**Kick-off: walk-behind electric trolley tug**

Airport ground handlers collect baggage trolleys in nested rows, and two or three people push each row by hand. Our dealers want a battery tug that lets one walking operator do it.

**Work**
- Move 5,000 kg on the level at 5 km/h (rolling resistance 1.5%), with a peak pull of 2,800 N.
- Take 800 kg over 1:12 ramps, and park there.
- Cover 6 km on a charge, half with 2,500 kg and half alone.
- 24 V and 1.5 kW, the class that dealers service.

**Trolleys**
- Rear wheels are 160 mm in diameter, 590 mm over the axle nuts. The last trolley's rear end weighs up to 50 kg.
- Rows reach 9 m. Nested trolleys pass push, not pull. Their frames have 25 mm tubes.
- Dealers also fit their own couplings, with M12 bolts in pairs 100 mm apart, every 40 mm in height. Keep that pattern.

**Size**
- Pass a door 900 mm wide and 2,100 mm high.
- At most 1,850 mm long at work, 1,400 mm parked, and 250 kg.

**Operator and surroundings**
- Grips 0.85 to 1.1 m above the floor, good for 400 N pressed down.
- The tug must stop if its handle runs into the operator, and must roll by hand with a flat battery.
- A warning light shows at 1.6 m or higher.
- Indoor floors and wet forecourts, IP54, no punctures.

**Making it**
- 120 a year. Factory cost at most 5,500 euros, with 10,000 euros for all tooling.
- We are a sheet-metal and welding shop with some machining. Our deburring drum takes pieces up to 300 mm; longer edges are brushed by hand, and we have little labour for that.

**Design reasoning**

**What the row asks of the tyres**

I allow 225 kg for the tug and coupler. On the level the pull is (5,000 + 225) × 9.81 × 0.015 = 770 N. On a 1:12 ramp with 800 kg it is 1,025 × 9.81 × (0.083 + 0.015) = 990 N. So I want 1,000 N continuously and 2,800 N at peak.

Grip decides the layout. A steered drive wheel under the handle, carrying half of a 200 kg tug, grips with 100 × 9.81 × 0.8 = 785 N. That fails on the ramp. Two drive wheels near the centre of mass carry about 160 kg and grip with 1,260 N. One free castor in front completes the tug, and the operator steers by swinging it.

That rules out a solid axle. Turning on the spot would drag both tyres 315 mm from the middle: 2 × 80 × 9.81 × 0.8 × 0.315 = 395 N·m, or about 400 N sideways at the grips. The axle gets a differential.

**Trolley weight that would tip the tug**

Nested trolleys can't be pulled by the last one alone, so the coupler holds that trolley's two rear wheels and a strap ties in the rest. Each wheel drops into a steel cup 166 mm long inside. Side guides 594 mm apart centre the axle nuts, and a sprung hook shuts over the tyre.

The rear lip takes half the pull, 1,400 N, 78 mm above the cup's floor. Over a lip 125 wide and 5 thick that is 210 MPa if only the fold resists it, so cups and floors are S355.

Hanging all this on the tug is simplest, but 25 kg of coupler at about 0.33 m and 50 kg of trolley at 0.41 m make 280 N·m behind the axle. The tug's own weight holds its nose down with about 240 N·m (estimated: 200 kg, centred 122 mm ahead). It would tip. The coupler therefore runs on its own 100 mm castor and slides on a 20 mm king pin, 70 mm up and 45 mm down.

The 10 m strap winds onto a bought ratchet reel in the crossbar. It is rated at 4 kN against the 2,800 N peak.

**Keeping the coupler off the tyres**

A short tug puts the coupler close behind the wheels. Two M12 stop screws limit its swing to 6.7° each way, where the guard rollers still stand 7 mm off the tyres. More swing needs a longer drawbar. I keep it short, and the row must bend in its nests.

**From 2,275 rpm to walking pace**

A 1.5 kW motor at 2,275 rpm gives 6.3 N·m. On 380 mm tyres, 5 km/h is 70 rpm, so the ratio is 32.5. One spur stage with a 13-tooth pinion would need 423 teeth, or 634 mm at module 1.5, in a box 440 mm long. A worm at 70% efficiency leaves 6.3 × 32.5 × 0.70 / 0.19 = 754 N, short of the 770 N.

Two spur stages, 14:91 and 13:65, lose about 6%. They give 190 N·m, or 1,000 N at the tyres. The motor's 17.5 N·m peak gives 535 N·m, or 2,800 N.

The differential sends half of that peak to each 42CrMo4 half shaft. The 20 mm neck behind the spline sees 16 × 267,000 / (π × 20³) = 170 MPa. A 6205 bearing close to each hub takes the wheel load. The 8 N·m spring-applied brake holds 8 × 32.5 / 0.19 = 1,370 N at the tyres, more than they can grip.

**Holding the front castor down**

A pull at 0.14 m height lifts the nose at about 240 / 0.14 = 1,700 N. The batteries stand ahead of the axle to help hold it down. Steel plates add 12 kg in the space left by the batteries and electrics. Ballasting for the full 2,800 N would need at least 2,800 / (9.81 × 0.8) = 360 kg on the axle, which the 250 kg limit forbids.

**Box, nose and handle**

The box is a folded 4 mm U with 6 mm end walls, welded tight. A 15 mm plate on the rear wall carries the dealers' M12 pattern. The nose is a separate folded channel on six M10 bolts, so a bent one can be replaced.

The handle is a 40 × 25 × 2 tube, bent 50°, which puts the grips at 0.95 to 0.98 m. With 400 N on them, the tube at its upper pin hole sees about 135 MPa. The pins lie 3 mm behind the tube's middle, which leaves 7.5 mm in front of the bushes for the 6 mm control cable. Drawing the upper pin lets the handle fold back onto the lid.

A pad across the handle's end moves 4 mm against springs and trips the stop switch.

**120 a year without moulds**

The handle's head needs eight plastic pieces of our own. Eight injection moulds would pass the 10,000 euro tooling limit many times over, so all eight are laser-sintered in PA12, with 3 mm walls in the shells and grips, and printed-in seats. The gear case and cover are sand-cast A356, with 1.5° draft and machining only at the mating faces, seats and holes.

Frame pieces are laser-cut and folded. Most small outer ones stay under 300 mm for the drum. Tub, deck, lid, nose plate and crossbar can't, so only the edges that a hand meets are brushed. Gears are hobbed from 16MnCr5 and case-hardened. Rims are spun.

Motor, brake, bevel gears, castors, solid tyres, strap reel and controls are bought.

**Current and cables**

Two 12 V, 55 Ah batteries feed a 200 A controller through a battery-disconnect stop button, a 125 A slow fuse and a contactor, in 25 mm² cable. The aluminium panel leads the controller's heat into the box's side. The beacon's lead runs inside its mast. Bowden cables from one pull ring open both hooks.

**Putting it together, and getting back in**

The transaxle is built on the bench and lowered into the box. Axle housings, half shafts and hubs then go in from outside, so a seal or wheel bearing is changed without opening the gear case. The batteries come out with the lid off: the near one lifts straight up, and the far one slides across first. The coupler comes off with the king pin.

**Check against the brief**

- 5,000 kg at 5 km/h: met by calculation on a dry floor, 1,000 N against 770 N; grip in the wet to be tested, where it takes a friction of 770 / (160 × 9.81) = 0.49.
- 24 V, 1.5 kW: met.
- Peak pull of 2,800 N: missed as delivered. Drive and coupler are sized for it, but the tyres slip at about 1,260 N and the castor would lift at 1,700 N. A question for the buyer: is 1,260 N enough to start the rows, or may the tug outgrow 250 kg, with at least 360 kg on its axle?
- 1:12 ramp with 800 kg: met by calculation in the dry, 990 N towing and 835 N parked against 1,260 N of grip; the motor's rated 1,000 N covers the climb. The wet needs a friction of 0.63, to be tested; if either wet test fails, the axle needs more ballast. The foot needs 466 / 12 = 39 mm of the 70 mm rise: met. The crest needs 39 mm of drop and has 45: met, with 6 mm left for wear of the coupler's castor wheel. A hitch plate that ends level with the box would allow only 35 mm; the coupler would hang on the lower jaw for a moment and might lift the front castor a few millimetres. So the plate's foot, with that jaw, reaches 10 mm below the box, which leaves 38 mm of ground clearance there.
- 6 km a charge: about 0.52 kWh at 70% efficiency, from 1.32 kWh nominal; to be tested.
- Trolley wheels, 9 m rows, 25 mm tube and M12 pattern: met, by the cups, 10 m of strap, a 26 mm hook eye, and pairs 100 mm apart every 40 mm. The 50 kg rear end: met, 75 kg with the coupler on a castor rated at 200 kg.
- Door: met, 750 mm wide even at full swing and 1,930 mm high.
- Length: met, about 1,650 mm at work and 1,260 mm folded, with the coupler at full swing.
- 250 kg: estimated at 200 kg for the tug and 25 kg for the coupler; to be weighed.
- Grip height: met. 400 N on the grips: tube (135 MPa) and socket (175 MPa) hold by calculation in S355, the printed grips are to be tested.
- Stop on contact: provided, but a 5,000 kg row at 5 km/h pushes on for at least 0.5 × 5,225 × 1.39² / (1,260 + 770) = 2.5 m. That is open: a lower speed with heavy rows, or a brake on the row, is for the buyer to choose. The bare tug is to be tested.
- Rolling by hand: met, a knob on the rear wall releases the brake.
- Warning light: met, its lens starts at 1,830 mm.
- IP54: to be tested. No punctures: met, solid tyres.
- Cost and tooling: not costed; both must be totalled against 5,500 and 10,000 euros before release. Sintered plastics, sand castings, folded sheet and bought units serve them.

Two more weak spots stay open. With a row attached, the small swing gives a turning radius of an estimated 10 m or more. The buyer must say whether the routes allow that; if not, drawbar and float must grow. An emergency stop of the bare tug at full speed in reverse may lift the castor, from about 240 / 0.25 = 960 N at the tyres with the tug's weight centred an estimated 0.25 m up. In a stop the motor's rotor, about 0.005 kg·m², takes its share like 0.005 × 32.5² / 0.19² = 146 kg of extra tug. A 12 N·m brake would still leave 12 × 32.5 / 0.19 × 200 / 346 = 1,190 N at the tyres, too much; the 8 N·m brake leaves 1,370 × 200 / 346 = 790 N, or about 860 N down a 1:12 ramp. Its 1,370 N are enough to park 800 kg on the ramp, which takes 1,025 × 9.81 × 0.083 = 835 N. Test stops must show that the castor stays on the floor.

The model that follows doesn't have the weight for the full 2,800 N of pull. The buyer's answer on that holds up its release.

design.py (build123d, millimetres) builds the pieces and their assembly, and ends with product, the parts list, where each made piece names the folder of its shop programs. Its other words: bodies: what moves as one, the first standing still; joins: how the copies of a body hold; joints: a tree, each at 0 in the pose drawn; after: joints that move first; holds_by: the pair that keeps a setting, or hand, or load; stops: copies that meet at the end of a range; couples: gears, screws, belts and cables; followers: pushed along until they touch; rolls: how it runs on the floor; springs: their two ends; cables: drawn only; order: each copy with the way it comes from, and how far; show: about six seconds of the product at work; comes_out: pulls right out; along: threaded on before the wire is fixed; window: a spring in windows of both bodies; carries: the load of its use; yearly: how many are made in a year; spec: the ratings, loads, sizes and flows of such a product; turn: leaves its place by turning; drives: what moves each axis; tools: tool points with their payload. Part 1 of 6:

FILE: design.py
"""Pedestrian electric tug, 24 V, 1.5 kW, with a coupler for a row of baggage trolleys.

x points to the tiller, z up; the origin lies on the floor under the drive axle. The near side is -y.
"""

import functools
import math
from bisect import bisect
from itertools import accumulate

from build123d import *


# ---------------------------------------------------------------- sizes

CLEAR = {3: 3.4, 4: 4.5, 5: 5.5, 6: 6.6, 8: 9, 10: 11, 12: 13.5}  # clearance holes, ISO 273
WASHER = {6: (6.4, 12, 1.6), 8: (8.4, 16, 1.6), 10: (10.5, 20, 2), 12: (13, 24, 2.5)}  # ISO 7089
BEARING = {6005: (25, 47, 12), 6007: (35, 62, 14), 6201: (12, 32, 10), 6202: (15, 35, 11), 6204: (20, 47, 14), 6205: (25, 52, 15)}
SPRING_WASHER, SPACER = (6.1, 11.8, 1.6), (5.3, 8)  # DIN 127 M6; sleeve for M5
SEAT = 0.01  # a bearing's shaft seat, k6
EDGE_BREAK = 0.3  # cut edges that a hand meets, on pieces too long for the tumbler, are brushed by hand before coating

# Box
BOX_REAR, BOX_FRONT, BOX_HALF = -105, 335, 220
BOX_BOTTOM, BOX_TOP = 48, 378
BOX_LENGTH, BOX_MID = BOX_FRONT - BOX_REAR, (BOX_FRONT + BOX_REAR) / 2
TUB_T, WALL_T = 4, 6
FLOOR_Z, INSIDE_HALF = BOX_BOTTOM + TUB_T, BOX_HALF - TUB_T
INSIDE_REAR, INSIDE_FRONT = BOX_REAR + WALL_T, BOX_FRONT - WALL_T
BRACKET_T, BRACKET_X, BRACKET_Z = 8, (-88, 66), (70, 280)
LUG_SIDE, LUG_T, LUG_HOLE = 36, 6, 21  # corner lugs
DECK_SCREWS = [(x, s * (INSIDE_HALF - LUG_HOLE)) for x in (INSIDE_REAR + LUG_HOLE, INSIDE_FRONT - LUG_HOLE) for s in (-1, 1)]
DECK_T, DECK_SKIRT, DECK_LAP = 2, 28, 4
DECK_OPENING = (-90, 308, 184)  # rear, front, half width; the batteries pass it
OPENING_L, OPENING_MID = DECK_OPENING[1] - DECK_OPENING[0], (DECK_OPENING[0] + DECK_OPENING[1]) / 2
FOAM_T, FOAM_SQUEEZED, FOAM_W = 3, 2, 12  # the deck's gasket; the lugs stand proud and set its squeeze
DECK_Z = BOX_TOP + FOAM_SQUEEZED + DECK_T
LID_SIDE, LID_TOP, LID_T, LID_GAP = 430, 435, 2, 1.6
GASKET_T, GASKET_SQUEEZED, GASKET_W, GASKET_OUT = 6, 4, 12, 2.5  # foam under the lid's top; it seals on the upstand round the deck's opening
UPSTAND_H, UPSTAND_HALF = LID_TOP - LID_T - GASKET_SQUEEZED - DECK_Z, DECK_OPENING[2] + DECK_T
TOP_VENT, TOP_VENT_AT = (100, 24), (68, 4.5)  # air and battery gas leave through the upstand, 22 cm2; from the middle of its long side
LID_SLOT, LID_SLOTS_AT, LID_SLOT_PITCH = (110, 4), (-86, 19), 8  # and through three slots in the lid's far side, 13 cm2
POST_D, POST_SPIGOT, POST_THREAD = 12, 8, 14
POSTS = [(-45 + 148 * k, s * 195) for k in range(3) for s in (-1, 1)]
COUPLING_T, COUPLING_HALF, COUPLING_TOP = 15, 80, 330
COUPLING_Y, COUPLING_Z = 50, [66 + 40 * k for k in range(7)]  # M12 in pairs
PANEL_HOLE, GAUGE_HOLE = 22.5, 52.5  # IEC 60947-5-1 controls; 52 mm gauge
KEY_AT, STOP_AT, KNOB_AT, GAUGE_AT = (-180, 348), (-134, 343), (104, 330), (162, 330)  # y, z on the front wall
WALL_SCREWS = [(-202, 217), (-202, 239)]  # y, z on the front wall
VENTS = [(140, 130), (140, 205)]  # y, z on the rear wall: the air comes in here, 15 cm2
HOUSING_HOLE = 53  # the axle housings' O-rings pass it untouched
CHARGE_AT, GLAND_AT, SOUNDER_AT = (205, 328), (205, 290), (130, 320)  # x, z on the far side; the plug goes in between tyre and mast
GLAND_HOLE, OIL_HOLE, OIL_HOLE_AT = 12.3, 32, (0, -178)  # the oil hole lies under the drain plug

# Nose and castor
NOSE_PLATE_T, NOSE_PLATE_HALF, NOSE_PLATE_Z = 12, 70, (50, 380)
NOSE_BOLTS = [(s * 45, 66 + 150 * k) for k in range(3) for s in (-1, 1)]
BACKING_T, BACKING_HALF = 15, 57
NOSE_ROOT, NOSE_TIP, NOSE_W, NOSE_T = BOX_FRONT + NOSE_PLATE_T, 635, 110, 4
NOSE_TOP, NOSE_BOTTOM, NOSE_SLOPE, NOSE_CAP_T = 340, 240, 16, 2
NOSE_HOLE, NOSE_HOLE_X, CABLE_HOLE, CABLE_HOLE_Z = 32, 104, 26, 292  # the way of the tiller cable and its plug
CASTOR_X, CASTOR_TRAIL, CASTOR_R, CASTOR_W = 565, 57, 100, 50
CASTOR_HOLES, CASTOR_TOP, CASTOR_TOP_T = (105, 80), (135, 110), 5  # EN 12532 top plate
CASTOR_PLATE_T, CASTOR_PLATE_X = 10, (380, 629)
FORK_HALF, FORK_T, CROWN_Z, CASTOR_HUB = 31, 4, -35, 28
FORK_BACK, FORK_RIB, FORK_RIB_ENDS, FORK_DIMPLE = -14, (14, 1.5), ((28, -52), (36, -104)), (6, 40)  # centre of its round back; pressed rib; dimple, and its height over the axle

# Tiller
TILLER_X, TILLER_Z, TILLER_LEAN, TILLER_BEND, TILLER_R = 452, 340, 26, 50, 80
TILLER_DEEP, TILLER_WIDE, TILLER_WALL, TILLER_CORNER = 25, 40, 2, 3
TILLER_FOOT, TILLER_KNEE, TILLER_NECK, TILLER_INSERT = 15, 627, 88, 70
PIN_BACK, PIN_PITCH, PIN_D = 3, 82, 8  # the pins lie behind the tube's middle, so that the cable passes
BUSH_D, BUSH_L, BUSH_BORE, LOCK_HOLE = 12, 41, 8.1, 8.2
CHEEK_T, WEB_T, SOCKET_INSIDE, SOCKET_TOP, SOCKET_BACK = 6, 4, 41.6, 97, 17
WEB_GAP = 1  # the two pins alone place the raised tiller; the web stops it just beyond
SOCKET_FRONT, WEB_BOTTOM, SLOT_PLAY = TILLER_DEEP / 2 + WEB_GAP + WEB_T, 14, 0.15
LOCK_PIN_GRIP, LOCK_PIN_OUT = 55, 70

# Tiller head: x from its root along the tiller
HEAD_ROWS = [(0, -27, 27, -22, 19, 4, 4), (40, -31, 31, -26, 30, 3.5, 4), (90, -38, 38, -33, 44, 3.5, 4),
             (160, -43, 43, -41, 52, 4, 4), (230, -44, 44, -49, 51, 4.5, 4), (292, -44, 44, -50, 47, 4.5, 4)]
HEAD_ENDS = dict(start=(5, "flat"), end=(40, "y"))
HEAD_WALL, HEAD_HALF, PRINT_PLAY = 3, 44, 0.3
GRIP_ROWS = [(92, 16, 6, 0, 86, 28), (100, 50, 8, 5, 76, 29), (106, 85, 4, 12, 52, 24), (118, 120, -2, 28, 27, 19), (146, 153, -9, 55, 17, 16.5),
             (190, 168, -15, 90, 16, 16), (230, 150, -14, 140, 15.5, 15.5), (247, 115, -7, 170, 15, 15), (250, 82, -1, 180, 15, 15),
             (250, 52, 0, 180, 15, 15)]  # x, y, z, heading, half width, half height
TONGUE_X, TONGUE_Y, TONGUE_T, GRIP_ROOT, POWDER_HOLES, POWDER_Z = (84, 140), 15, 14, 46, (96, 120), -12
GRIP_LAND = [(10, 29), (25, 23), (42, 23), (125, 38)]  # x, y: the grip's edge on the head's shoulder ends here, in a land of 1 mm or more
LIP_R, LIP_SPREAD, LIP_Y = 14.5, 140, 36  # the lip on which a grip's inner end rests in the lower shell
TILLER_SCREW_X, TILLER_SCREW_Y, CLAMP_GAP, CLAMP_GAP_X = (20, 58), 11, 0.4, 150
TILLER_SCREWS, GRIP_SCREWS, NOSE_SCREWS = [(x, s * TILLER_SCREW_Y) for x in TILLER_SCREW_X for s in (-1, 1)], [(94, 23), (130, 23)], [(205, 32)]
TILLER_SEAT, GRIP_SEAT, FRONT_SEAT, BOSS_D = -16, -11, -18, 13  # screw seats
SHELL_HOLE = 5.8  # ISO 273 coarse for M5: the printed shells differ in length
INSERT_D, INSERT_L, SPACER_HOLE, PAD_SPACER_L = 6, 8, 8.2, 15
KEYS_AT, KEYS_TILT, KEYS = (147, 63, 23), (-18, 24), (34, 22, 10)
HORN_AT, HORN_D, HORN_DEEP, WIRE_WAY = (112, 54, 35), 14, 12, 8
LEVER_X, LEVER_SWING, LEVER_ARC = 250, 35, (-48, 182)
LEVER_HUB, LEVER_IN, LEVER_WEB, LEVER_OUT = 16, 30, (44.5, 50.5), 62  # hub's diameter; y of its inner end, web and outer end
LEVER_SECTION = [(19, 44.5), (46, 44.5, 2), (45, 76, 5), (33, 76, 4), (27, 58, 10), (19, 50.5)]  # radius, y
LEVER_RIB, LEVER_RIB_ARC = [(40, 54), (42, 77.5, 2), (32, 77.5, 4), (24, 54)], 6  # the thumb feels the crescent's middle by it
SHAFT_AF, SHAFT_HALF = 8, 56
CRANK_TIGHT = 0.1  # the crank is pressed on the shaft, so that the spring brings the potentiometer back to neutral
CRANK_R, CRANK_W, CRANK_Y, CRANK_HUB, SPRING_POST_X, SPRING_PIN = 28, 12, (2, 10), 14, 207, 6
CENTRING_WIRE, CENTRING_BORE, CENTRING_Y = 1.5, 17.4, (10.5, 21.5)  # at full throttle its bore closes to 17.1 on the 14 mm hub
POT_D, POT_Y, POT_LUG = 28, (-26, -14), 20
BLOCK_AT, BLOCK = (172, 16, -8), (30, 16, 14)  # terminal block
PAD_X, PAD_R, PAD_T, PAD_ARC, PAD_HALF, PAD_CHEEK, PAD_TRAVEL = 240, 70, 4, 46, 48, 61, 4
STEM_X, STEM_W, STEM_MID, STEM_SCREW_X, STEM_SEAT = 262, 22, -17, 272, -33
STEM_Z = [STEM_MID + s * (PAD_SPACER_L / 2 - PRINT_PLAY) for s in (-1, 1)]
PAD_SPRING_Y, PAD_SPRING_X, PAD_SPRING_FREE, PAD_SPRING_D, PAD_SPRING_WIRE = 22, (280, 300), 27, 8, 0.8
TAIL_X, TAIL_Y, TAIL_GUIDE_X = 200, (-11, 1), (204, 214)  # the stem runs on to a second guide: 85 mm in all, so a push on the pad's edge can't cock it
BELLY_SWITCH_X, BELLY_SWITCH_Y = (170, 192), (-10, 0)

# Mast
MAST_X, MAST_Y, MAST_D, MAST_WALL, MAST_Z = 265, 252, 40, 2, (130, 1821)
MAST_SOCKET_D, MAST_SOCKET_WALL, MAST_SOCKET_TOP = 48, 3.5, 415
MAST_BOLT_Z, MAST_HEAD_HOLE, MAST_LUG_Z, MAST_LUG_W = (180, 395), 14, (140, 335), 36
MAST_PLAY = (MAST_SOCKET_D - MAST_D) / 2 - MAST_SOCKET_WALL
MAST_SOCKET_X = MAST_X + MAST_PLAY  # two screws draw the mast against the socket's rear wall
MAST_SCREW_Z, RIVET_NUT_D, MAST_LEAD = (872, 917), 7, 10
BEACON_D, BEACON_SEAT_T, BEACON_H = 90, 4, 105
LENS_RIB_R, LENS_RIB_Z = 1.5, [38 + 12 * k for k in range(4)]
BEACON_PCD, BEACON_STUD_L, BEACON_HOLE = 68, 12, 20  # three M5 studs, and the hole for its lead

# Wheels
AXLE_Z, TYRE_W, WHEEL_Y = 190, 120, 315
RIM_T, RIM_SEAT, RIM_LIP, RIM_HALF, RIM_CENTRE = 3, 101.5, 122, 48, 67  # 3.00D-8 split rim
WHEEL_PCD, RIM_PCD, RIM_PAIR, AXLE_TURN = 112, 160, 13, -16  # five bolts on 112
RIM_BOLTS = [90 * k + s * RIM_PAIR for k in range(4) for s in (-1, 1)]
TREAD_BLOCKS, TREAD_DEEP, TYRE_PRESS = 22, 9, 2.2

# Transaxle. Its frame: z from the case's joint face toward the motor, y up, x rearward
JOINT_Y = -160
FIRST_M, INPUT_TEETH, FIRST_TEETH = 1.5, 14, 91
FINAL_M, COUNTER_TEETH, FINAL_TEETH = 2.5, 13, 65
SHIFT, BACKLASH = 0.35, 0.1
COUNTER_ANGLE, INPUT_ANGLE = 102, 60
FINAL_CENTRES, FIRST_CENTRES = FINAL_M * (COUNTER_TEETH + FINAL_TEETH) / 2, FIRST_M * (INPUT_TEETH + FIRST_TEETH) / 2
COUNTER_AT = (FINAL_CENTRES * math.cos(math.radians(COUNTER_ANGLE)), FINAL_CENTRES * math.sin(math.radians(COUNTER_ANGLE)))
INPUT_AT = (COUNTER_AT[0] + FIRST_CENTRES * math.cos(math.radians(INPUT_ANGLE)), COUNTER_AT[1] + FIRST_CENTRES * math.sin(math.radians(INPUT_ANGLE)))
INPUT_FACE, FIRST_FACE, COUNTER_FACE, FINAL_FACE = (2, 23), (3, 21), (21, 57), (24, 54)
CHAMBER = [((0, 0), 87), (INPUT_AT, 53), (COUNTER_AT, 74)]
CASE_WALL, CASE_FLOOR, DRAFT, CAST_R = 7, 80, 1.5, 3
CASE_LUG, CASE_LUG_OUT, CASE_LUG_H, CASE_THREAD = 14, 7.5, 24, 14
CASE_REAR_SCREW_AT = 0.08  # the rearmost screw stands out of step, so that its lug as cast clears the welded rear wall
CASE_SCREW_AT, CASE_DOWEL_AT = [CASE_REAR_SCREW_AT] + [0.047 + k / 10 for k in range(1, 10)], [0.397, 0.897]  # shares of the way round
DOWEL_D, EAR_D, EAR_OUT, EAR_H = 6, 22, 13.5, 12
DOWEL_SLOT = 7  # the dowel by the input shaft places the cover; the other only clocks it, in a slot this long
INNER_BOSS_D, INNER_BOSS_Z, MOTOR_PAD_D, MOTOR_Z = 60, 60, 90, 100
DOME_D, DOME_Z, TUBE_BOSS_D, TUBE_BOSS_Z, TUBE_DEEP = 120, 100, 78, 136, 20
CARRIER_BEARING_Z = DOME_Z
COVER_T, COVER_BOSS, COVER_BOSS_WALL, PAD_Z, LOBE_D, PAD_THREAD = 10, 21, 7, BOX_HALF - TUB_T - BRACKET_T + JOINT_Y, 24, 20
OIL_LEVEL = 45  # above the axle: the first wheel dips 19 mm, and the differential runs under oil
SPOT_D, SPOT_DEEP, PLUG_SPOT, PLUG_PITCH = 12, 1.6, 16, 1
PLUGS = [(0, -70), (-52, 140), (-70, OIL_LEVEL + 4.5)]  # drain, breather and filler, level; M10 x 1
MOTOR_D, MOTOR_L, MOTOR_SPIGOT, MOTOR_PCD, MOTOR_SHAFT, MOTOR_SHAFT_L = 130, 203, 70, 145, 14, 30  # IEC 71 shaft, square flange 130
MOTOR_FLANGE_T, MOTOR_THREAD, MOTOR_RIB = 10, 12, 14  # the motor is screwed on from outside, into blind holes
MOTOR_SCREWS = [45 + 90 * k for k in range(4)]
BRAKE_D, BRAKE_L, BRAKE_PCD, BRAKE_BOSS = 102, 40, 90, 30
RELEASE_ARM, RELEASE_SWING, RELEASE_T, RELEASE_Z = 60, 30, 4, 34.3  # the brake's hand release lever
RELEASE_TRAVEL, RELEASE_GUIDE_L = 31, 35  # its knob on the rear wall
INPUT_SEAL, INPUT_SEAL_Z, AXLE_SEAL = (25, 40, 7), 77, (32, 45, 7)
DIFF_Z, DIFF_HALF, CARRIER_D, CARRIER_END, CARRIER_PCD = 61, 27, 110, 97, 95
POCKET_D, POCKET_FLAT, POCKET_CORNER, CARRIER_THREAD = 79, 36, 12, 17
BEVEL_M, SIDE_TEETH, PINION_TEETH, BEVEL_FACE, SIDE_HUB, SIDE_HUB_END, SIDE_BOSS = 4, 16, 10, 12, 32, 32, 9
CROSS_PIN_D, THRUST_T = 14, 1
WINDOW_D, WINDOW_Z, OIL_WAY_D, OIL_WAY_PCD = 20, 74, 10, 62  # the oil's ways through carrier and final gear
SPLINE_M, SPLINE_TEETH, SPLINE_L, SHAFT_D, SHAFT_BAR = 1, 23, 23, 25, 33
HOUSING_D, HOUSING_FLANGE, HOUSING_PCD, HOUSING_SPIGOT, HOUSING_SPIGOT_L, HOUSING_L = 68, (120, 12), 100, 50, 24, 66
HOUSING_BOLTS = [45 + 90 * k for k in range(4)]
WHEEL_BEARING_Z, RING_GROOVE = 44, (46.8, 2.65)  # from the box's side; groove for O-ring 46 x 2
HUB_Y = BOX_HALF + WHEEL_BEARING_Z + BEARING[6205][2]
HUB_L, HUB_FLANGE, HUB_KEY, WHEEL_KEY = 66, (136, 12), (8, 7, 50), (8, 7, 18)
SHAFT_END = HUB_Y + HUB_L - 1
NEAR_SHAFT_L, FAR_SHAFT_L = SHAFT_END + JOINT_Y + DIFF_Z - SIDE_BOSS, SHAFT_END - JOINT_Y - DIFF_Z - SIDE_BOSS
TUBE_STOCK, FLANGE_L, TUBE_PRESS = (52, 40), 28, 14
TUBE_Y = (JOINT_Y + TUBE_BOSS_Z - TUBE_DEEP + 1, INSIDE_HALF - BRACKET_T - FLANGE_L + TUBE_PRESS)

# Batteries and electrics
BATTERY, BATTERY_X, BATTERY_Y, BATTERY_POSTS = (229, 138, 211), 189, (3, 143), (76, 42)
TRAY_T, TRAY_H, TRAY_PLAY = 2, 25, 1
BATTERY_Z = FLOOR_Z + TRAY_T
BATTERY_MID, ROD_PITCH, ROD_L = sum(BATTERY_Y) / 2, 254, 235
CLAMP, CLAMP_T = (272, 30, 18), 3
WEIGHT, WEIGHTS, WEIGHT_AT, WEIGHT_STUDS, WEIGHT_HOLE = (210, 64, 20), 3, (217, -105), 120, 14.5  # ballast ahead of the axle keeps the castor down under pull and braking
TOP_WEIGHT_L, TOP_WEIGHTS, WEIGHT_STUD_L = 100, 3, (80, 150)  # short plates on the front stud, clear of the controller's cables
WALL_WEIGHT_T, WALL_WEIGHT_Y, WALL_WEIGHT_Z = 15, (94, 204), (62, 292)  # between the front wall and the far battery
PANEL, PANEL_AT, PANEL_STUDS = (200, 296, 6), (220, 218), (170, 270)  # its frame: x rearward, y up
TERMINAL_H, BUSBAR = 60, (50, 18, 3)
CONTROLLER, CONTROLLER_AT, CONTROLLER_HOLES = (176, 130), (0, -52), (162, 116)
CONTROLLER_POSTS = [(-65, 46), (-25, 46), (25, 46), (60, 46)]  # B+, B-, M2, M1
CONTACTOR_AT, CONTACTOR_POSTS, CONTACTOR_HOLES = (-65, 63), 38, 54
FUSE_AT, FUSE_POSTS = (-15, 107), 50
SUPPLY_FUSE, SUPPLY_FUSE_AT, SUPPLY_FUSE_HOLES = (14, 26, 26), (-6, 42), 36
ISOLATOR, ISOLATOR_POSTS, POST_H, STOP_NECK = (42, 46, 66), (-26, -58), 6, 10  # the stop button's body behind the wall; its posts and its neck's end, from the wall's face
BOARD, BOARD_AT, BOARD_HOLES, STANDOFF_L = (84, 100, 1.6), (52, 72), (74, 90), 10
BOARD_PLUGS = {"brake": (2, 32, 8), "supply": (4, -24, -38), "front": (6, -30, 8), "side": (8, 16, 35), "head": (10, -16, 35), "controller": (16, 10, -38)}  # ways, x, y: no two alike
PLUG_H = 20

# Coupler
HITCH_T, HITCH_HALF, HITCH_FOOT, HITCH_TOP, HITCH_Z = 10, 72, BOX_BOTTOM - 10, COUPLING_TOP, (COUPLING_Z[1], COUPLING_Z[5])  # its foot carries the lower jaw below the box, for the coupler's drop behind a crest
HITCH_WING, HITCH_WING_Z = 110, (80, 236)  # the stop screws meet these wings at every height of the float
HITCH_X = BOX_REAR - COUPLING_T - HITCH_T
BAR_X, BAR_Z, BAR_H, BAR_DEEP, BAR_T, BAR_HALF = -322, 146, 122, 66, 6, 298
DRAWBAR, DRAWBAR_NOSE, VENT_D = (60, 80, 5), 45, 8
KING_X, KING_D, KING_BUSH = -215, 20, (23, 21.5, 30, 1.5)  # ISO 3547 flanged bushes
KING_SLEEVE_D, KING_SLEEVE_Z, KING_SLEEVE_PLAY = 35, (101, 241), 0.2
FLOAT = (-45, 70)  # the coupler runs on its own castor and slides up and down the king pin: its load can't tip the tug, nor its castor lift the tyres
JAW_T, JAW_W, JAW_NOSE, JAW_R = 12, 100, 26, 12
JAW_Z = (KING_SLEEVE_Z[0] - KING_BUSH[3] + FLOAT[0] - JAW_T, KING_SLEEVE_Z[1] + KING_BUSH[3] + FLOAT[1])
KING_TIP, KING_TOP, KING_SCREW_L = 2, 16, 35  # a cross screw in the upper jaw keeps the king pin in and from turning
SWING = 6.7  # the stop screws are set so that the rollers stay 7 mm off the tyres; in a corner the row bends in its nests
STOP_BAR_T, STOP_BAR_MIDDLE, STOP_BAR_END = 10, (37, 45), (111, 16)  # half its width and height over the drawbar, and at its ends
STOP_SCREW_Y, STOP_SCREW_L, STOP_HEAD, STOP_PAD = 95, 30, (19, 5), (30, 7, 60)  # M12: hexagon; the pad's diameter, height and crown radius. 200 N m put 2.2 kN on it
TAIL_AT, TAIL_H, TAIL_TRAIL, TAIL_D, TAIL_W = -430, 128, 36, 100, 36  # the coupler's swivel castor stands between the trolley's wheels
TAIL_PLATE, TAIL_HOLES, TAIL_CROWN_Z, TAIL_AXLE_D = (85, 100, 3), (60, 80), -22, 12  # EN 12532 top plate
TAIL_BRACKET_L, TAIL_BRACKET_W, TAIL_BRACKET_T, TAIL_BRACKET_H = 158, 128, 4, (57, 24)  # its flanges fall rearward, under the trolley's cross tube
STRAP_Y, STRAP_W, STRAP_T, STRAP_L, STRAP_R = -100, 25, 1.1, 10000, 62  # the row strap runs under the trolleys to the farthest one, and draws the row tight
REEL_X, REEL_Y, REEL_R, REEL_H, REEL_WALL, REEL_SHAFT = -240, STRAP_Y - STRAP_R, 68, 44, 3, 12
REEL_NOSE, REEL_WINDOW, REEL_HOLES, REEL_THREAD, REEL_WHEEL = (14, 10), (18, 50), 56, 13, (60, 15, 67)  # hand wheel: diameter, height, and how far over the strap
SNAP_T, SNAP_TAB, SNAP_L, SNAP_EYE, SNAP_GATE = 4, (8, 36), 94, (58, 26), 3  # the strap's hook takes a 25 mm tube
ROLLER_X, ROLLER_Y, ROLLER_D, ROLLER_L, ROLLER_SLEEVE = -275, 328, 78, 108, 16
CRADLE_Y, CRADLE_IN, CRADLE_REAR, CRADLE_Z, CRADLE_T, CRADLE_R = 330, 200, -498, (52, 240), 5, 20
CRADLE_BOLTS, STUD_HOLE, ANCHOR_AT = [(y, BAR_Z + s * 34) for y in (228, 280) for s in (-1, 1)], 12, (-473, 222)
CRADLE_LIP, LIP_BEND = 135, 8  # the cradles are made for a trolley with 160 mm wheels, 590 mm over its axle nuts
WHEEL_GUIDE, WHEEL_GUIDE_X = (28, 12, 125, 170, 238), -410  # deep, thick, z of its foot, of its knee and of its top
HOOK_AT, HOOK_T, HOOK_GAP, HOOK_PIN, HOOK_LIFT = (-385, 108), 8, 14, 12, 36
HOOK = [(14, 14, 12), (-44, 14, 8), (-48, 124, 11), (-72, 124, 11), (-68, -11, 18), (-19, -11, 5), (-19, -45, 3), (-5, -45, 6), (14, -8, 14)]
CATCH_AT, CATCH_D, CATCH_L = (-60, 112), 12, 80
HOOK_SPRING_AT, HOOK_TAIL, HOOK_STOP_AT, STOP_D, EYE_GAP = (-55, 4), 38, (-24, -40), 10, 6.4
HOOK_Y = CRADLE_Y - CRADLE_T - HOOK_GAP
SHEATH_AT = (296, 72)
RING_X, RING_Y, RING_REACH, RING_TRAVEL, RING_BRACKET, RING_T = -244, 130, 44, 24, (64, 50, 80), 4
RING_BRACKET_Z = (BAR_Z + BAR_H / 2, BAR_Z + BAR_H / 2 + RING_BRACKET[2])
ROD_D, GUIDE_D, GUIDE_SPIGOT, GUIDE_L, YOKE, YOKE_HOLES = 16, 36, 22, 26, (20, 44, 4), 34
INDEX_D, INDEX_STROKE, INDEX_THREAD, INDEX_Z = 5, 3, 9, 15  # the index plunger that keeps the ring up
YOKE_Z = RING_BRACKET_Z[1] - RING_T - RING_TRAVEL - YOKE[2]
GUIDE_TOP = RING_BRACKET_Z[1] - RING_T + GUIDE_L

# Turns that point a piece's own +z
UP, DOWN, NEAR, FAR, FRONT, REAR = (0, 0, 0), (180, 0, 0), (90, 0, 0), (-90, 0, 0), (0, 90, 0), (0, -90, 0)
ON_BASE = (Align.CENTER, Align.CENTER, Align.MIN)


# ---------------------------------------------------------------- sketches

def polar(r, angle, centre=(0, 0)):
    return centre[0] + r * math.cos(math.radians(angle)), centre[1] + r * math.sin(math.radians(angle))


def corners(width, height, centre=(0, 0)):
    return [(centre[0] + a * width / 2, centre[1] + b * height / 2) for a in (-1, 1) for b in (-1, 1)]


def outline(points, plane=Plane.XY):
    """A polygon; a third number rounds its corner."""
    with BuildSketch(plane) as sketch:
        with BuildLine():
            Polyline([p[:2] for p in points], close=True)
        make_face()
        for p in points:
            if len(p) > 2:
                fillet(sketch.vertices().sort_by_distance((*p[:2], 0))[0], p[2])
    return sketch.sketch


def rectangle(x0, x1, y0, y1, r=0, plane=Plane.XY):
    return outline([(x, y, r) if r else (x, y) for x, y in ((x0, y0), (x1, y0), (x1, y1), (x0, y1))], plane)


def circles(d, centres, plane=Plane.XY):
    with BuildSketch(plane) as sketch:
        with Locations(*centres):
            Circle(d / 2)
    return sketch.sketch


def channel(width, height, t, r, plane=Plane.XY):
    """A folded U, its back on the sketch's x axis; r is the inside radius."""
    a, b = width / 2, width / 2 - t
    return outline([(-a, height), (-a, 0, r + t), (a, 0, r + t), (a, height), (b, height), (b, t, r), (-b, t, r), (-b, height)], plane)


def chamfered(points):
    """The corners (diameter, z) of a turned section; a third number chamfers its corner."""
    out = []
    for before, p, after in zip(points[-1:] + points[:-1], points, points[1:] + points[:1]):
        for q in (before, after) if len(p) > 2 else (None,):
            share = p[2] / math.hypot((q[0] - p[0]) / 2, q[1] - p[1]) if q else 0
            out.append((p[0] + share * (q[0] - p[0]), p[1] + share * (q[1] - p[1])) if q else p)
    return out


def half_section(points):
    return outline([(d / 2, z) for d, z in chamfered(points)], Plane.XZ)


def blind_hole(d, full, core, deep):
    """Half section of a hole down from z = 0: d wide to the depth full, then the drill's core to its point."""
    return half_section([(0, 0), (d, 0), (d, -full), (core, -full), (core, -deep), (0, -deep - 0.3 * core)])


def tip_d(module, teeth, shift=0):
    return module * (teeth + 2 + 2 * shift)


def flank(module, teeth, shift, backlash, low, high, pressure=20):
    """Radius and half a tooth's angle along an involute flank, from the radius low to high."""
    alpha, pitch = math.radians(pressure), module * teeth / 2
    base = pitch * math.cos(alpha)
    half = (module * (math.pi / 2 + 2 * shift * math.tan(alpha)) - backlash) / (2 * pitch) + math.tan(alpha) - alpha
    rolls = [math.sqrt(max(r / base, 1) ** 2 - 1) for r in (low, high)]
    rolls = [rolls[0] + (rolls[1] - rolls[0]) * k / 4 for k in range(5)]
    return [(base * math.hypot(1, u), math.degrees(half - u + math.atan(u))) for u in rolls]


def toothed(module, teeth, shift=0, backlash=BACKLASH, plane=Plane.XY, play=0):
    """A spur gear's outline, a tooth on +x."""
    root, tip, step = module * (teeth / 2 + shift - 1.25) + play, tip_d(module, teeth, shift) / 2 + play, 360 / teeth
    side = flank(module, teeth, shift, backlash, root, tip)
    side = side if teeth < 20 else side[::2]
    with BuildSketch(plane) as sketch:
        with BuildLine():
            for k in range(teeth):
                for way in (-1, 1):
                    points = [polar(r, k * step + way * a) for r, a in side]
                    Spline(points) if teeth < 20 else ThreePointArc(points)
                    if side[0][0] > root + 0.001:
                        Line(points[0], polar(root, k * step + way * side[0][1]))
                ThreePointArc([polar(tip, k * step + way * side[-1][1]) for way in (-1, 0, 1)])
                ThreePointArc([polar(root, k * step + a) for a in (side[0][1], step / 2, step - side[0][1])])
        make_face()
    return sketch.sketch


def meshing(turn, teeth, toward, mate):
    """How a gear of mate teeth is turned to mesh with one that stands at turn; toward points to the mate."""
    return toward + 180 + 180 / mate - (turn - toward) * teeth / mate


def key_seat(key, shaft, z, end=0):
    """A keyway's outline on the +x side of a shaft, at its floor (DIN 6885)."""
    with BuildSketch(Plane.YZ.offset(shaft / 2 - {5: 3, 8: 4}[key[0]])) as sketch:
        with Locations((0, z)):
            SlotOverall(key[2] - end, key[0], rotation=90)
    return sketch.sketch


def hub_keyway(width, bore):
    """How far a hub's keyway reaches from the axis (DIN 6885)."""
    return bore / 2 + {5: 2.3, 8: 3.3}[width]


# ---------------------------------------------------------------- lofted bodies

def section(x, y0, y1, z0, z1, n, mid, slope, side):
    """The outline across X at x: y0 to y1 wide at height mid, z0 to z1 high. n: 2 an ellipse, 3 full, 6 nearly square; (above, below) if they differ. Both halves lean in from mid by slope, the draft."""
    y, half, edges = (y0 + y1) / 2, (y1 - y0) / 2, []
    for high, power in zip((z1 - mid, z0 - mid), n if isinstance(n, tuple) else (n, n)):
        if abs(high) < 1e-6:
            edges.append(Edge.make_line((x, y1, mid), (x, y0, mid)))
            continue
        lean = min(slope * abs(high), 0.6 * half)
        turns = [k * math.pi / 400 for k in range(401)]
        rise = [abs(math.sin(t)) ** (2 / power) if 0 < k < 400 else 0 for k, t in enumerate(turns)]
        fine = [Vector(x, y + (half - lean * r) * math.copysign(abs(math.cos(t)) ** (2 / power), math.cos(t)), mid + high * r) for t, r in zip(turns, rise)]
        run = [0, *accumulate((b - a).length for a, b in zip(fine, fine[1:]))]
        spots = [(bisect(run, s := run[-1] * k / 12) - 1, s) for k in range(1, 12)]
        points = [fine[0], *(fine[i] + (fine[i + 1] - fine[i]) * ((s - run[i]) / (run[i + 1] - run[i])) for i, s in spots), fine[-1]]
        ways = [Vector(0, -lean, way * high).normalized() * (run[-1] / 12) for way in (1, -1)]
        edges.append(Edge.make_spline(points, ways, parameters=list(range(13)), scale=False))
    return Wire([edges[side < 0], Edge.make_line((x, y0, mid), (x, y1, mid))] if side else edges)


def rounded(s, depth, how):
    """Rows that close the end s over depth: a "dome", a barrel about "y" or "z" (which narrows at its tip, for draft), or "flat" with an edge of that radius."""
    x, y0, y1, z0, z1, n, mid = s
    y, out = (y0 + y1) / 2, []
    for f in (0.12, 0.2, 0.3, 0.4, 0.5, 0.6, 0.7, 0.8, 0.87, 0.93, 0.97, 0.99, 1):
        fy, fz = {"dome": (f, f), "y": (1, f), "z": (f, 1 - (1 - f) ** 4 * 1.3), "flat": (1, 1)}[how]
        edge = abs(depth) * (1 - f) * (how == "flat")
        out.append((x + depth * (1 - math.sqrt(1 - f * f)), y + (y0 - y) * fy + edge, y + (y1 - y) * fy - edge, mid + (z0 - mid) * fz + edge, mid + (z1 - mid) * fz - edge, n, mid))
    return out


def even(rows):
    """Rows at even steps, on curves that pass through the given ones and never overshoot them: a loft through uneven sections bulges."""
    flat = [(*r[:5], *(r[5] if isinstance(r[5], tuple) else (r[5], r[5])), r[6]) for r in rows]
    steps = [math.hypot(b[0] - a[0], max(abs(v - u) for u, v in zip(a[1:5], b[1:5]))) for a, b in zip(flat, flat[1:])]
    rates = [[(v - u) / h for u, v in zip(a, b)] for a, b, h in zip(flat, flat[1:], steps)]
    slopes = [rates[0], *([2 * p * q / (p + q) if p * q > 0 else 0 for p, q in zip(a, b)] for a, b in zip(rates, rates[1:])), rates[-1]]
    out, count = [], min(max(round(sum(steps) / 15), 20), 40)
    for i in range(count):
        s, k = i * sum(steps) / (count - 1), 0
        while k < len(steps) - 1 and s > steps[k]:
            s, k = s - steps[k], k + 1
        t, h = s / steps[k], steps[k]
        r = [(1 + 2 * t) * (1 - t) ** 2 * a + t * (1 - t) ** 2 * h * p + t * t * (3 - 2 * t) * b + t * t * (t - 1) * h * q for a, b, p, q in zip(flat[k], flat[k + 1], slopes[k], slopes[k + 1])]
        out.append((*r[:5], (r[5], r[6]), r[7]))
    return out


def laid(rows, wall, start, end, past):
    rows = [(*r[:5], r[5] if len(r) > 5 else 2.5, r[6] if len(r) > 6 else (r[3] + r[4]) / 2) for r in rows]
    if wall:
        slope = lambda k, i: (rows[min(k + 1, len(rows) - 1)][i] - rows[max(k - 1, 0)][i]) / (rows[min(k + 1, len(rows) - 1)][0] - rows[max(k - 1, 0)][0])
        rows = [(r[0], *(r[i] + wall * math.hypot(1, slope(k, i)) * (1 if i % 2 else -1) for i in range(1, 5)), *r[5:]) for k, r in enumerate(rows)]
    for way, how in ((1, start), (-1, end)):
        first, rest = (rows[0], rows[1:]) if way > 0 else (rows[-1], rows[-2::-1])
        first = (first[0] + way * (wall if how else -past * bool(wall)), *first[1:])
        rows = ((rounded(first, way * max(how[0] - wall, 1), how[1]) if how else [first]) + rest)[::way]
    return even(rows)


def body(rows, wall=0.0, start=None, end=None, side=0, past=1.0, draft=1.5, at=Plane.XY):
    """A smooth solid along X through rows (x, y0, y1, z0, z1, n, mid); n and mid may be left off; mid = z0 (a flat bottom) is for solid bodies with square or dome ends only.
    start, end: (depth, "dome", "y", "z" or "flat") closes that end inside the first or last x, round or with an edge radius, and the next row lies further in than depth; None cuts it square and leaves it open.
    With wall: the room inside, which runs past an open end. side: 1 or -1 gives only what lies above or below mid; a room then reaches 1 past it, so that a half shell is the one less the other. at: where X, Y and Z lie."""
    rows = [(*r[:6], r[6] - side * bool(wall)) for r in laid(rows, wall, start, end, past)]
    near = [(rows[max(k - 1, 0)], rows[min(k + 1, len(rows) - 1)]) for k in range(len(rows))]
    steep = [min(math.hypot(1, max(abs(b[1] - a[1]), abs(b[2] - a[2])) / (b[0] - a[0])), 4) for a, b in near]
    return Solid.make_loft([at * section(*r, math.tan(math.radians(draft)) * s, side) for r, s in zip(rows, steep)])


# ---------------------------------------------------------------- box

def housing_holes(plane):
    """The holes for an axle housing and its bolts, round the axle."""
    with BuildSketch(plane) as sketch:
        with Locations((0, AXLE_Z)):
            Circle(HOUSING_HOLE / 2)
            with Locations(*[polar(HOUSING_PCD / 2, a) for a in HOUSING_BOLTS]):
                Circle(CLEAR[10] / 2)
    return sketch.sketch


def make_tub(brushed=True):
    with BuildPart() as part:
        extrude(channel(2 * BOX_HALF, BOX_TOP - BOX_BOTTOM, TUB_T, TUB_T, Plane.YZ.offset(BOX_REAR)), BOX_LENGTH, dir=(1, 0, 0))
        side = Plane.XZ.shift_origin((0, 0, -BOX_BOTTOM))
        extrude(housing_holes(side), BOX_HALF, both=True, mode=Mode.SUBTRACT)
        extrude(circles(PANEL_HOLE, [CHARGE_AT, SOUNDER_AT], side), -BOX_HALF, mode=Mode.SUBTRACT)
        extrude(circles(GLAND_HOLE, [GLAND_AT], side), -BOX_HALF, mode=Mode.SUBTRACT)
        extrude(circles(OIL_HOLE, [OIL_HOLE_AT]), TUB_T, mode=Mode.SUBTRACT)
        if brushed:  # round the outside of both ends
            chamfer(part.faces().sort_by(Axis.Z)[0].outer_wire().edges().filter_by(Axis.Y), EDGE_BREAK)
    return part.part


def end_wall():
    return outline([(-INSIDE_HALF, FLOOR_Z, TUB_T), (INSIDE_HALF, FLOOR_Z, TUB_T), (INSIDE_HALF, BOX_TOP), (-INSIDE_HALF, BOX_TOP)], Plane.YZ)


RELEASE_TIP = polar(RELEASE_ARM, 270 - RELEASE_SWING / 2)
RELEASE_AT = (round(JOINT_Y + MOTOR_Z + MOTOR_L + RELEASE_Z + RELEASE_T / 2), round(AXLE_Z + INPUT_AT[1] + RELEASE_TIP[1]))  # y, z: in line with the brake lever's tip


def make_rear_wall():
    with BuildPart() as part:
        extrude(end_wall(), WALL_T)
        extrude(circles(GAUGE_HOLE, VENTS, Plane.YZ), WALL_T, mode=Mode.SUBTRACT)
        extrude(circles(GLAND_HOLE, [RELEASE_AT], Plane.YZ), WALL_T, mode=Mode.SUBTRACT)
    return part.part


def make_front_wall():
    with BuildPart() as part:
        extrude(end_wall(), WALL_T)
        for d, centres in ((CLEAR[10], NOSE_BOLTS), (CABLE_HOLE, [(0, CABLE_HOLE_Z)]), (PANEL_HOLE, [KEY_AT, STOP_AT, KNOB_AT]), (GAUGE_HOLE, [GAUGE_AT]), (5, WALL_SCREWS)):  # M5
            extrude(circles(d, centres, Plane.YZ), WALL_T, mode=Mode.SUBTRACT)
    return part.part


def make_axle_bracket():
    with BuildPart() as part:
        extrude(rectangle(*BRACKET_X, *BRACKET_Z, 15, Plane.XZ), BRACKET_T)
        extrude(housing_holes(Plane.XZ), BRACKET_T, mode=Mode.SUBTRACT)
    return part.part


def make_corner_lug():
    with BuildPart() as part:
        extrude(outline([(0, 0), (LUG_SIDE, 0), (LUG_SIDE, LUG_SIDE, 15), (0, LUG_SIDE)]), LUG_T)
        with Locations((LUG_HOLE, LUG_HOLE, LUG_T)):
            Hole(6 / 2)  # M6
    return part.part


def make_coupling_plate():
    with BuildPart() as part:
        extrude(rectangle(-COUPLING_HALF, COUPLING_HALF, BOX_BOTTOM, COUPLING_TOP, 8, Plane.YZ), COUPLING_T)
        extrude(circles(12, [(s * COUPLING_Y, z) for z in COUPLING_Z for s in (-1, 1)], Plane.YZ), COUPLING_T, mode=Mode.SUBTRACT)  # M12
    return part.part


def make_backing_plate():
    with BuildPart() as part:
        extrude(rectangle(-BACKING_HALF, BACKING_HALF, FLOOR_Z, BOX_TOP, 6, Plane.YZ), BACKING_T)
        extrude(circles(10, NOSE_BOLTS, Plane.YZ), BACKING_T, mode=Mode.SUBTRACT)  # M10
        extrude(circles(CABLE_HOLE, [(0, CABLE_HOLE_Z)], Plane.YZ), BACKING_T, mode=Mode.SUBTRACT)
    return part.part


def pan(length, width, height, t):
    """A sheet with all four edges folded up and lapped corners, its back on z = 0."""
    with BuildPart() as part:
        extrude(channel(width, height, t, t, Plane.YZ), length / 2 - 2 * t, both=True)
        extrude(channel(length, height, t, t, Plane.XZ), width / 2 - 2 * t, both=True)
        with Locations((0, 0, 2 * t)):
            with GridLocations(0, width - t, 1, 2):
                Box(length, t, height - 2 * t, align=ON_BASE)
            with GridLocations(length - t, 0, 2, 1):
                Box(t, width - 2 * t - 0.4, height - 2 * t, align=ON_BASE)
    return part.part


def make_deck(brushed=True):
    """The box's rim: it lies on the walls and sheds water over the sides and the rear. Its top is z = 0."""
    rear, half, bend = BOX_REAR - DECK_LAP, BOX_HALF + DECK_LAP, 2 * DECK_T
    with BuildPart() as part:
        extrude(channel(2 * half, DECK_SKIRT, DECK_T, DECK_T, Plane((rear + bend, 0, 0), (0, -1, 0), (1, 0, 0))), BOX_FRONT - rear - bend, dir=(1, 0, 0))
        skirt = [(rear + bend + 1, 0), (rear, 0, bend), (rear, -DECK_SKIRT), (rear + DECK_T, -DECK_SKIRT), (rear + DECK_T, -DECK_T, DECK_T), (rear + bend + 1, -DECK_T)]
        extrude(outline(skirt, Plane.XZ), half - bend, both=True)
        with Locations((rear, 0, -bend)), GridLocations(0, 2 * half - DECK_T, 1, 2):
            Box(bend, DECK_T, DECK_SKIRT - bend, align=(Align.MIN, Align.CENTER, Align.MAX))
        extrude(rectangle(*DECK_OPENING[:2], -DECK_OPENING[2], DECK_OPENING[2], 8), -DECK_T, mode=Mode.SUBTRACT)
        extrude(circles(CLEAR[6], DECK_SCREWS), -DECK_T, mode=Mode.SUBTRACT)
        extrude(circles(POST_SPIGOT + 0.2, POSTS), -DECK_T, mode=Mode.SUBTRACT)
        if brushed:  # the skirt's hem, its rear corners and the front edge
            hem, along = part.edges().group_by(Axis.Z)[0], part.edges().group_by(Axis.X)
            chamfer(hem + along[0].filter_by(Axis.Z) + along[-1], EDGE_BREAK)
    return part.part


POST_L = LID_TOP - LID_T - DECK_Z
LID_POST = [(0, -DECK_T), (POST_SPIGOT, -DECK_T, 0.4), (POST_SPIGOT, 0), (POST_D, 0), (POST_D, POST_L, 0.5), (0, POST_L)]


def make_lid_post():
    with BuildPart() as part:
        revolve(half_section(LID_POST), Axis.Z)
        revolve(Pos(0, 0, POST_L) * blind_hole(6, POST_THREAD, 5, POST_THREAD + 4), Axis.Z, mode=Mode.SUBTRACT)
    return part.part


def make_upstand():
    """One half of the collar that keeps water from the deck's opening. Its long side's outer face is z = 0."""
    with BuildPart() as part:
        extrude(channel(OPENING_L + 2 * DECK_T, UPSTAND_HALF, DECK_T, DECK_T, Plane.XZ), UPSTAND_H / 2, both=True)
        with BuildSketch():
            with Locations(TOP_VENT_AT):
                RectangleRounded(*TOP_VENT, 3)
        extrude(amount=DECK_T, mode=Mode.SUBTRACT)
    return part.part


def make_lid(brushed=True):
    """Built top down: its outer face is z = 0. Its lapped corners, its slots and its screws all lie outside the seal, and drain over the deck."""
    with BuildPart() as part:
        add(pan(LID_SIDE, LID_SIDE, LID_TOP - DECK_Z - LID_GAP, LID_T))
        extrude(circles(CLEAR[6], [(x - BOX_MID, y) for x, y in POSTS]), LID_T, mode=Mode.SUBTRACT)
        with BuildSketch(Plane.XZ.offset(LID_SIDE / 2)):
            with Locations(LID_SLOTS_AT), GridLocations(0, LID_SLOT_PITCH, 1, 3):
                SlotOverall(*LID_SLOT)
        extrude(amount=-LID_T, mode=Mode.SUBTRACT)
        if brushed:  # the rim, corners and slots of its four sides
            sides = [f for axis in (Axis.X, Axis.Y) for end in (0, -1) for f in part.faces().group_by(axis)[end]]
            chamfer([e for f in sides for e in f.edges() if e.center().Z > 3 * LID_T], EDGE_BREAK)
    return part.part


def make_lid_gasket():
    length, width = OPENING_L + 2 * (DECK_T + GASKET_OUT), 2 * (UPSTAND_HALF + GASKET_OUT)
    with BuildPart() as part:
        with BuildSketch():
            RectangleRounded(length, width, 4)
            RectangleRounded(length - 2 * GASKET_W, width - 2 * GASKET_W, 4, mode=Mode.SUBTRACT)
        extrude(amount=GASKET_T)
    return part.part


def make_deck_gasket():
    """A frame on the walls' top edges, notched round the corner lugs."""
    length, width, notch = INSIDE_FRONT - INSIDE_REAR, 2 * INSIDE_HALF, LUG_SIDE + 1
    with BuildPart() as part:
        with BuildSketch():
            RectangleRounded(BOX_LENGTH, 2 * BOX_HALF, 1)
            Rectangle(BOX_LENGTH - 2 * FOAM_W, 2 * (BOX_HALF - FOAM_W), mode=Mode.SUBTRACT)
            with GridLocations(length - notch, width - notch, 2, 2):
                Rectangle(notch, notch, mode=Mode.SUBTRACT)
        extrude(amount=FOAM_T)
    return part.part


def make_battery_tray():
    room = 2 * (TRAY_PLAY + TRAY_T)
    return pan(BATTERY[0] + room, BATTERY[1] + BATTERY_Y[1] - BATTERY_Y[0] + room, TRAY_H, TRAY_T)


def make_battery_clamp():
    with BuildPart() as part:
        extrude(channel(*CLAMP[1:], CLAMP_T, CLAMP_T, Plane.YZ), CLAMP[0] / 2, both=True)
        with GridLocations(ROD_PITCH, 0, 2, 1):
            Hole(CLEAR[8] / 2)
    return part.part


def weight(length, holes):
    with BuildPart() as part:
        with BuildSketch():
            RectangleRounded(length, WEIGHT[1], 12)
            with GridLocations(WEIGHT_STUDS, 0, holes, 1):
                Circle(WEIGHT_HOLE / 2, mode=Mode.SUBTRACT)
        extrude(amount=WEIGHT[2])
    return part.part


def make_counterweight():
    return weight(WEIGHT[0], 2)


def make_top_weight():
    return weight(TOP_WEIGHT_L, 1)


def make_wall_weight():
    with BuildPart() as part:
        extrude(rectangle(*WALL_WEIGHT_Y, *WALL_WEIGHT_Z, 10, Plane.YZ), WALL_WEIGHT_T)
    return part.part


CONTROLLER_SCREWS = corners(*CONTROLLER_HOLES, CONTROLLER_AT)
CONTACTOR_SCREWS = [(CONTACTOR_AT[0] + s * CONTACTOR_HOLES / 2, CONTACTOR_AT[1]) for s in (-1, 1)]
FUSE_SCREWS = [(FUSE_AT[0], FUSE_AT[1] + s * 8) for s in (-1, 1)]
BOARD_SCREWS = corners(*BOARD_HOLES, BOARD_AT)
SUPPLY_FUSE_SCREWS = [(SUPPLY_FUSE_AT[0], SUPPLY_FUSE_AT[1] + s * SUPPLY_FUSE_HOLES / 2) for s in (-1, 1)]

def make_electrics_panel():
    """Carries the electrics, and leads the controller's heat into the box's side."""
    with BuildPart() as part:
        with BuildSketch():
            RectangleRounded(*PANEL[:2], 6)
            for d, centres in ((8, corners(*PANEL_STUDS)), (5, CONTROLLER_SCREWS + CONTACTOR_SCREWS + FUSE_SCREWS), (3, BOARD_SCREWS + SUPPLY_FUSE_SCREWS)):  # M5, M3
                with Locations(*centres):
                    Circle(d / 2, mode=Mode.SUBTRACT)
        extrude(amount=PANEL[2])
    return part.part


def make_busbar():
    with BuildPart() as part:
        with BuildSketch():
            SlotCenterToCenter(*BUSBAR[:2])
            with GridLocations(BUSBAR[0], 0, 2, 1):
                Circle(CLEAR[6] / 2, mode=Mode.SUBTRACT)
        extrude(amount=BUSBAR[2])
    return part.part


def make_interface_board():
    with BuildPart() as part:
        with BuildSketch():
            Rectangle(*BOARD[:2])
            with GridLocations(*BOARD_HOLES, 2, 2):
                Circle(3.2 / 2, mode=Mode.SUBTRACT)
        extrude(amount=BOARD[2])
    return part.part


# ---------------------------------------------------------------- nose, tiller and mast

def make_nose_plate(brushed=True):
    with BuildPart() as part:
        extrude(rectangle(-NOSE_PLATE_HALF, NOSE_PLATE_HALF, *NOSE_PLATE_Z, 6, Plane.YZ), NOSE_PLATE_T)
        extrude(circles(CLEAR[10], NOSE_BOLTS, Plane.YZ), NOSE_PLATE_T, mode=Mode.SUBTRACT)
        extrude(circles(CABLE_HOLE, [(0, CABLE_HOLE_Z)], Plane.YZ), NOSE_PLATE_T, mode=Mode.SUBTRACT)
        if brushed:
            chamfer(part.faces().sort_by(Axis.X)[-1].outer_wire().edges(), EDGE_BREAK)
    return part.part


def through_nose(x, deep):
    """How far from its root the nose's top is crossed, at this depth, by a line x in front of the tiller's axis."""
    lean = math.radians(TILLER_LEAN - NOSE_SLOPE)
    along, above, _ = Vector(TILLER_X - NOSE_ROOT, TILLER_Z - NOSE_TOP).rotate(Axis.Z, NOSE_SLOPE)
    return along + x / math.cos(lean) - (above + deep) * math.tan(lean)


NOSE_L = (NOSE_TIP - NOSE_ROOT) / math.cos(math.radians(NOSE_SLOPE))
NOSE_END = (NOSE_TOP - NOSE_BOTTOM) / math.cos(math.radians(NOSE_SLOPE)) - NOSE_L * math.tan(math.radians(NOSE_SLOPE))


def make_nose():
    """A tapered channel. x runs down its top face from the root, and the sides hang below z = 0."""
    slope, rise, bend = math.radians(NOSE_SLOPE), NOSE_TOP - NOSE_BOTTOM, 2 * NOSE_T
    start = bend * math.tan(slope)
    with BuildPart() as part:
        extrude(channel(NOSE_W, rise, NOSE_T, NOSE_T, Plane((0, 0, 0), (0, -1, 0), (1, 0, 0))), NOSE_L, dir=(1, 0, 0))
        side = [(start, 0), (start, -bend), (rise * math.sin(slope), -rise * math.cos(slope)), (NOSE_L, -NOSE_END), (NOSE_L, 0)]
        extrude(outline(side, Plane.XZ), NOSE_W, both=True, mode=Mode.INTERSECT)
        with BuildSketch():
            with Locations((NOSE_HOLE_X, 0)):
                Circle(NOSE_HOLE / 2)
            rear, front = through_nose(-SOCKET_BACK, NOSE_T), through_nose(SOCKET_FRONT, 0)
            with Locations(((rear + front) / 2, 0)), GridLocations(0, SOCKET_INSIDE + CHEEK_T, 1, 2):
                Rectangle(front - rear + 2 * SLOT_PLAY, CHEEK_T + 2 * SLOT_PLAY)
        extrude(amount=-NOSE_T, mode=Mode.SUBTRACT)
    return part.part


def make_nose_cap():
    """Closes the nose's tip; its weld is ground flush."""
    half, low = NOSE_W / 2, -math.floor(NOSE_END - 1)
    with BuildPart() as part:
        extrude(outline([(-half, low), (half, low), (half, 0, 2 * NOSE_T), (-half, 0, 2 * NOSE_T)], Plane.YZ), NOSE_CAP_T, dir=(1, 0, 0))
    return part.part


def make_castor_plate():
    half = NOSE_W / 2 - NOSE_T
    with BuildPart() as part:
        extrude(rectangle(CASTOR_PLATE_X[0] - CASTOR_X, CASTOR_PLATE_X[1] - CASTOR_X, -half, half, 2), CASTOR_PLATE_T)
        extrude(circles(10, corners(*CASTOR_HOLES)), CASTOR_PLATE_T, mode=Mode.SUBTRACT)  # M10
    return part.part


TILLER_PINS = [(-PIN_BACK, 0), (-PIN_BACK, PIN_PITCH)]  # in the tiller's frame: z up the tube, from the pivot's height


def fold_angle():
    """How far the tiller folds back until it lies on the lid's rounded front edge."""
    (x, z), r = polar(PIN_BACK, 180 - TILLER_LEAN, (TILLER_X, TILLER_Z)), 2 * LID_T
    back, up = x - BOX_MID - LID_SIDE / 2 + r, LID_TOP - r - z
    return round(TILLER_LEAN + math.degrees(math.atan2(back, up) - math.asin((TILLER_DEEP / 2 - PIN_BACK + r) / math.hypot(back, up))), 2)


FOLD = fold_angle()
OVERSHOOT = round(math.degrees(WEB_GAP / SOCKET_TOP), 2)  # past the lock pin's place, until the tube meets the web


def make_socket_cheek():
    """It passes through the nose's top and stands on the castor plate: 400 N at the grips load it to 175 MPa."""
    lean = math.radians(TILLER_LEAN)
    foot = lambda x: (x, (NOSE_BOTTOM + CASTOR_PLATE_T - TILLER_Z + x * math.sin(lean)) / math.cos(lean))
    with BuildPart() as part:
        extrude(outline([foot(-SOCKET_BACK), foot(SOCKET_FRONT), (SOCKET_FRONT, SOCKET_TOP), (-SOCKET_BACK, SOCKET_TOP, 4)]), CHEEK_T, dir=(0, 0, 1))
        for d, centre in zip((BUSH_BORE, LOCK_HOLE), TILLER_PINS):
            extrude(circles(d, [centre]), CHEEK_T, mode=Mode.SUBTRACT)
    return part.part


def make_socket_web():
    """Ties the cheeks and catches the tiller as it is raised; the tube's foot swings out under it."""
    with BuildPart() as part:
        extrude(rectangle(-SOCKET_INSIDE / 2, SOCKET_INSIDE / 2, WEB_BOTTOM, SOCKET_TOP, plane=Plane.YZ), WEB_T, dir=(1, 0, 0))
    return part.part


def head_plane():
    """The head's frame in the tiller's: x along the bent end, from the head's root."""
    way = Vector(math.sin(math.radians(TILLER_BEND)), 0, math.cos(math.radians(TILLER_BEND)))
    return Plane(Vector(0, 0, TILLER_KNEE) + way * TILLER_NECK, way, way.cross(Vector(0, 1, 0)))


def make_tiller_arm():
    head = head_plane()
    with BuildPart() as part:
        with BuildLine() as path:
            FilletPolyline((0, 0, -TILLER_FOOT), (0, 0, TILLER_KNEE), head.from_local_coords((TILLER_INSERT, 0, 0)), radius=TILLER_R)
        with BuildSketch(Plane.XY.offset(-TILLER_FOOT)):
            RectangleRounded(TILLER_DEEP, TILLER_WIDE, TILLER_CORNER)
            RectangleRounded(TILLER_DEEP - 2 * TILLER_WALL, TILLER_WIDE - 2 * TILLER_WALL, TILLER_CORNER - TILLER_WALL, mode=Mode.SUBTRACT)
        sweep(path=path.line)
        extrude(circles(BUSH_D, TILLER_PINS, Plane.XZ), TILLER_WIDE, both=True, mode=Mode.SUBTRACT)
        extrude(circles(SPACER_HOLE, TILLER_SCREWS, head), TILLER_DEEP, both=True, mode=Mode.SUBTRACT)
    return part.part


TILLER_BUSH = [(BUSH_BORE, 0), (BUSH_D + 0.04, 0, 0.5), (BUSH_D + 0.04, BUSH_L, 0.5), (BUSH_BORE, BUSH_L)]


def make_tiller_bush():
    with BuildPart() as part:
        revolve(half_section(TILLER_BUSH), Axis.Z)
    return part.part


def mast_tube(d, wall, top):
    """A tube up from the mast's foot, with the two clamp screws' holes."""
    with BuildPart() as part:
        with BuildSketch():
            Circle(d / 2)
            Circle(d / 2 - wall, mode=Mode.SUBTRACT)
        extrude(amount=top - MAST_Z[0])
        extrude(circles(CLEAR[8], [(0, z - MAST_Z[0]) for z in MAST_BOLT_Z], Plane.YZ), d, both=True, mode=Mode.SUBTRACT)
    return part.part


def make_mast():
    with BuildPart() as part:
        add(mast_tube(MAST_D, MAST_WALL, MAST_Z[1]))
        extrude(circles(RIVET_NUT_D, [(0, z - MAST_Z[0]) for z in MAST_SCREW_Z], Plane.XZ), MAST_D, mode=Mode.SUBTRACT)
    return part.part


def make_mast_socket():
    with BuildPart() as part:
        add(mast_tube(MAST_SOCKET_D, MAST_SOCKET_WALL, MAST_SOCKET_TOP))
        # the screws' heads pass the front wall and bear on the mast
        extrude(circles(MAST_HEAD_HOLE, [(0, z - MAST_Z[0]) for z in MAST_BOLT_Z], Plane.YZ), MAST_SOCKET_D, mode=Mode.SUBTRACT)
    return part.part


def make_mast_lug():
    with BuildPart() as part:
        with BuildSketch():
            Rectangle(MAST_LUG_W, MAST_Y - BOX_HALF, align=(Align.CENTER, Align.MAX))
            Circle(MAST_SOCKET_D / 2, mode=Mode.SUBTRACT)
        extrude(amount=LUG_T)
    return part.part


BEACON_STUDS = [polar(BEACON_PCD / 2, 90 + 120 * k) for k in range(3)]


def make_beacon_seat():
    with BuildPart() as part:
        with BuildSketch():
            Circle(BEACON_D / 2)
            Circle(BEACON_HOLE / 2, mode=Mode.SUBTRACT)
            with Locations(*BEACON_STUDS):
                Circle(CLEAR[5] / 2, mode=Mode.SUBTRACT)
        extrude(amount=BEACON_SEAT_T)
    return part.part


# ---------------------------------------------------------------- coupler

def make_hitch_plate():
    low, high = HITCH_WING_Z
    side = [(HITCH_HALF, HITCH_FOOT, 10), (HITCH_HALF, low, 10), (HITCH_WING, low, 10), (HITCH_WING, high, 10), (HITCH_HALF, high, 10), (HITCH_HALF, HITCH_TOP, 10)]
    with BuildPart() as part:
        extrude(outline(side + [(-y, z, r) for y, z, r in side[::-1]], Plane.YZ), HITCH_T, dir=(1, 0, 0))
        extrude(circles(CLEAR[12], [(s * COUPLING_Y, z) for z in HITCH_Z for s in (-1, 1)], Plane.YZ), HITCH_T, mode=Mode.SUBTRACT)
    return part.part
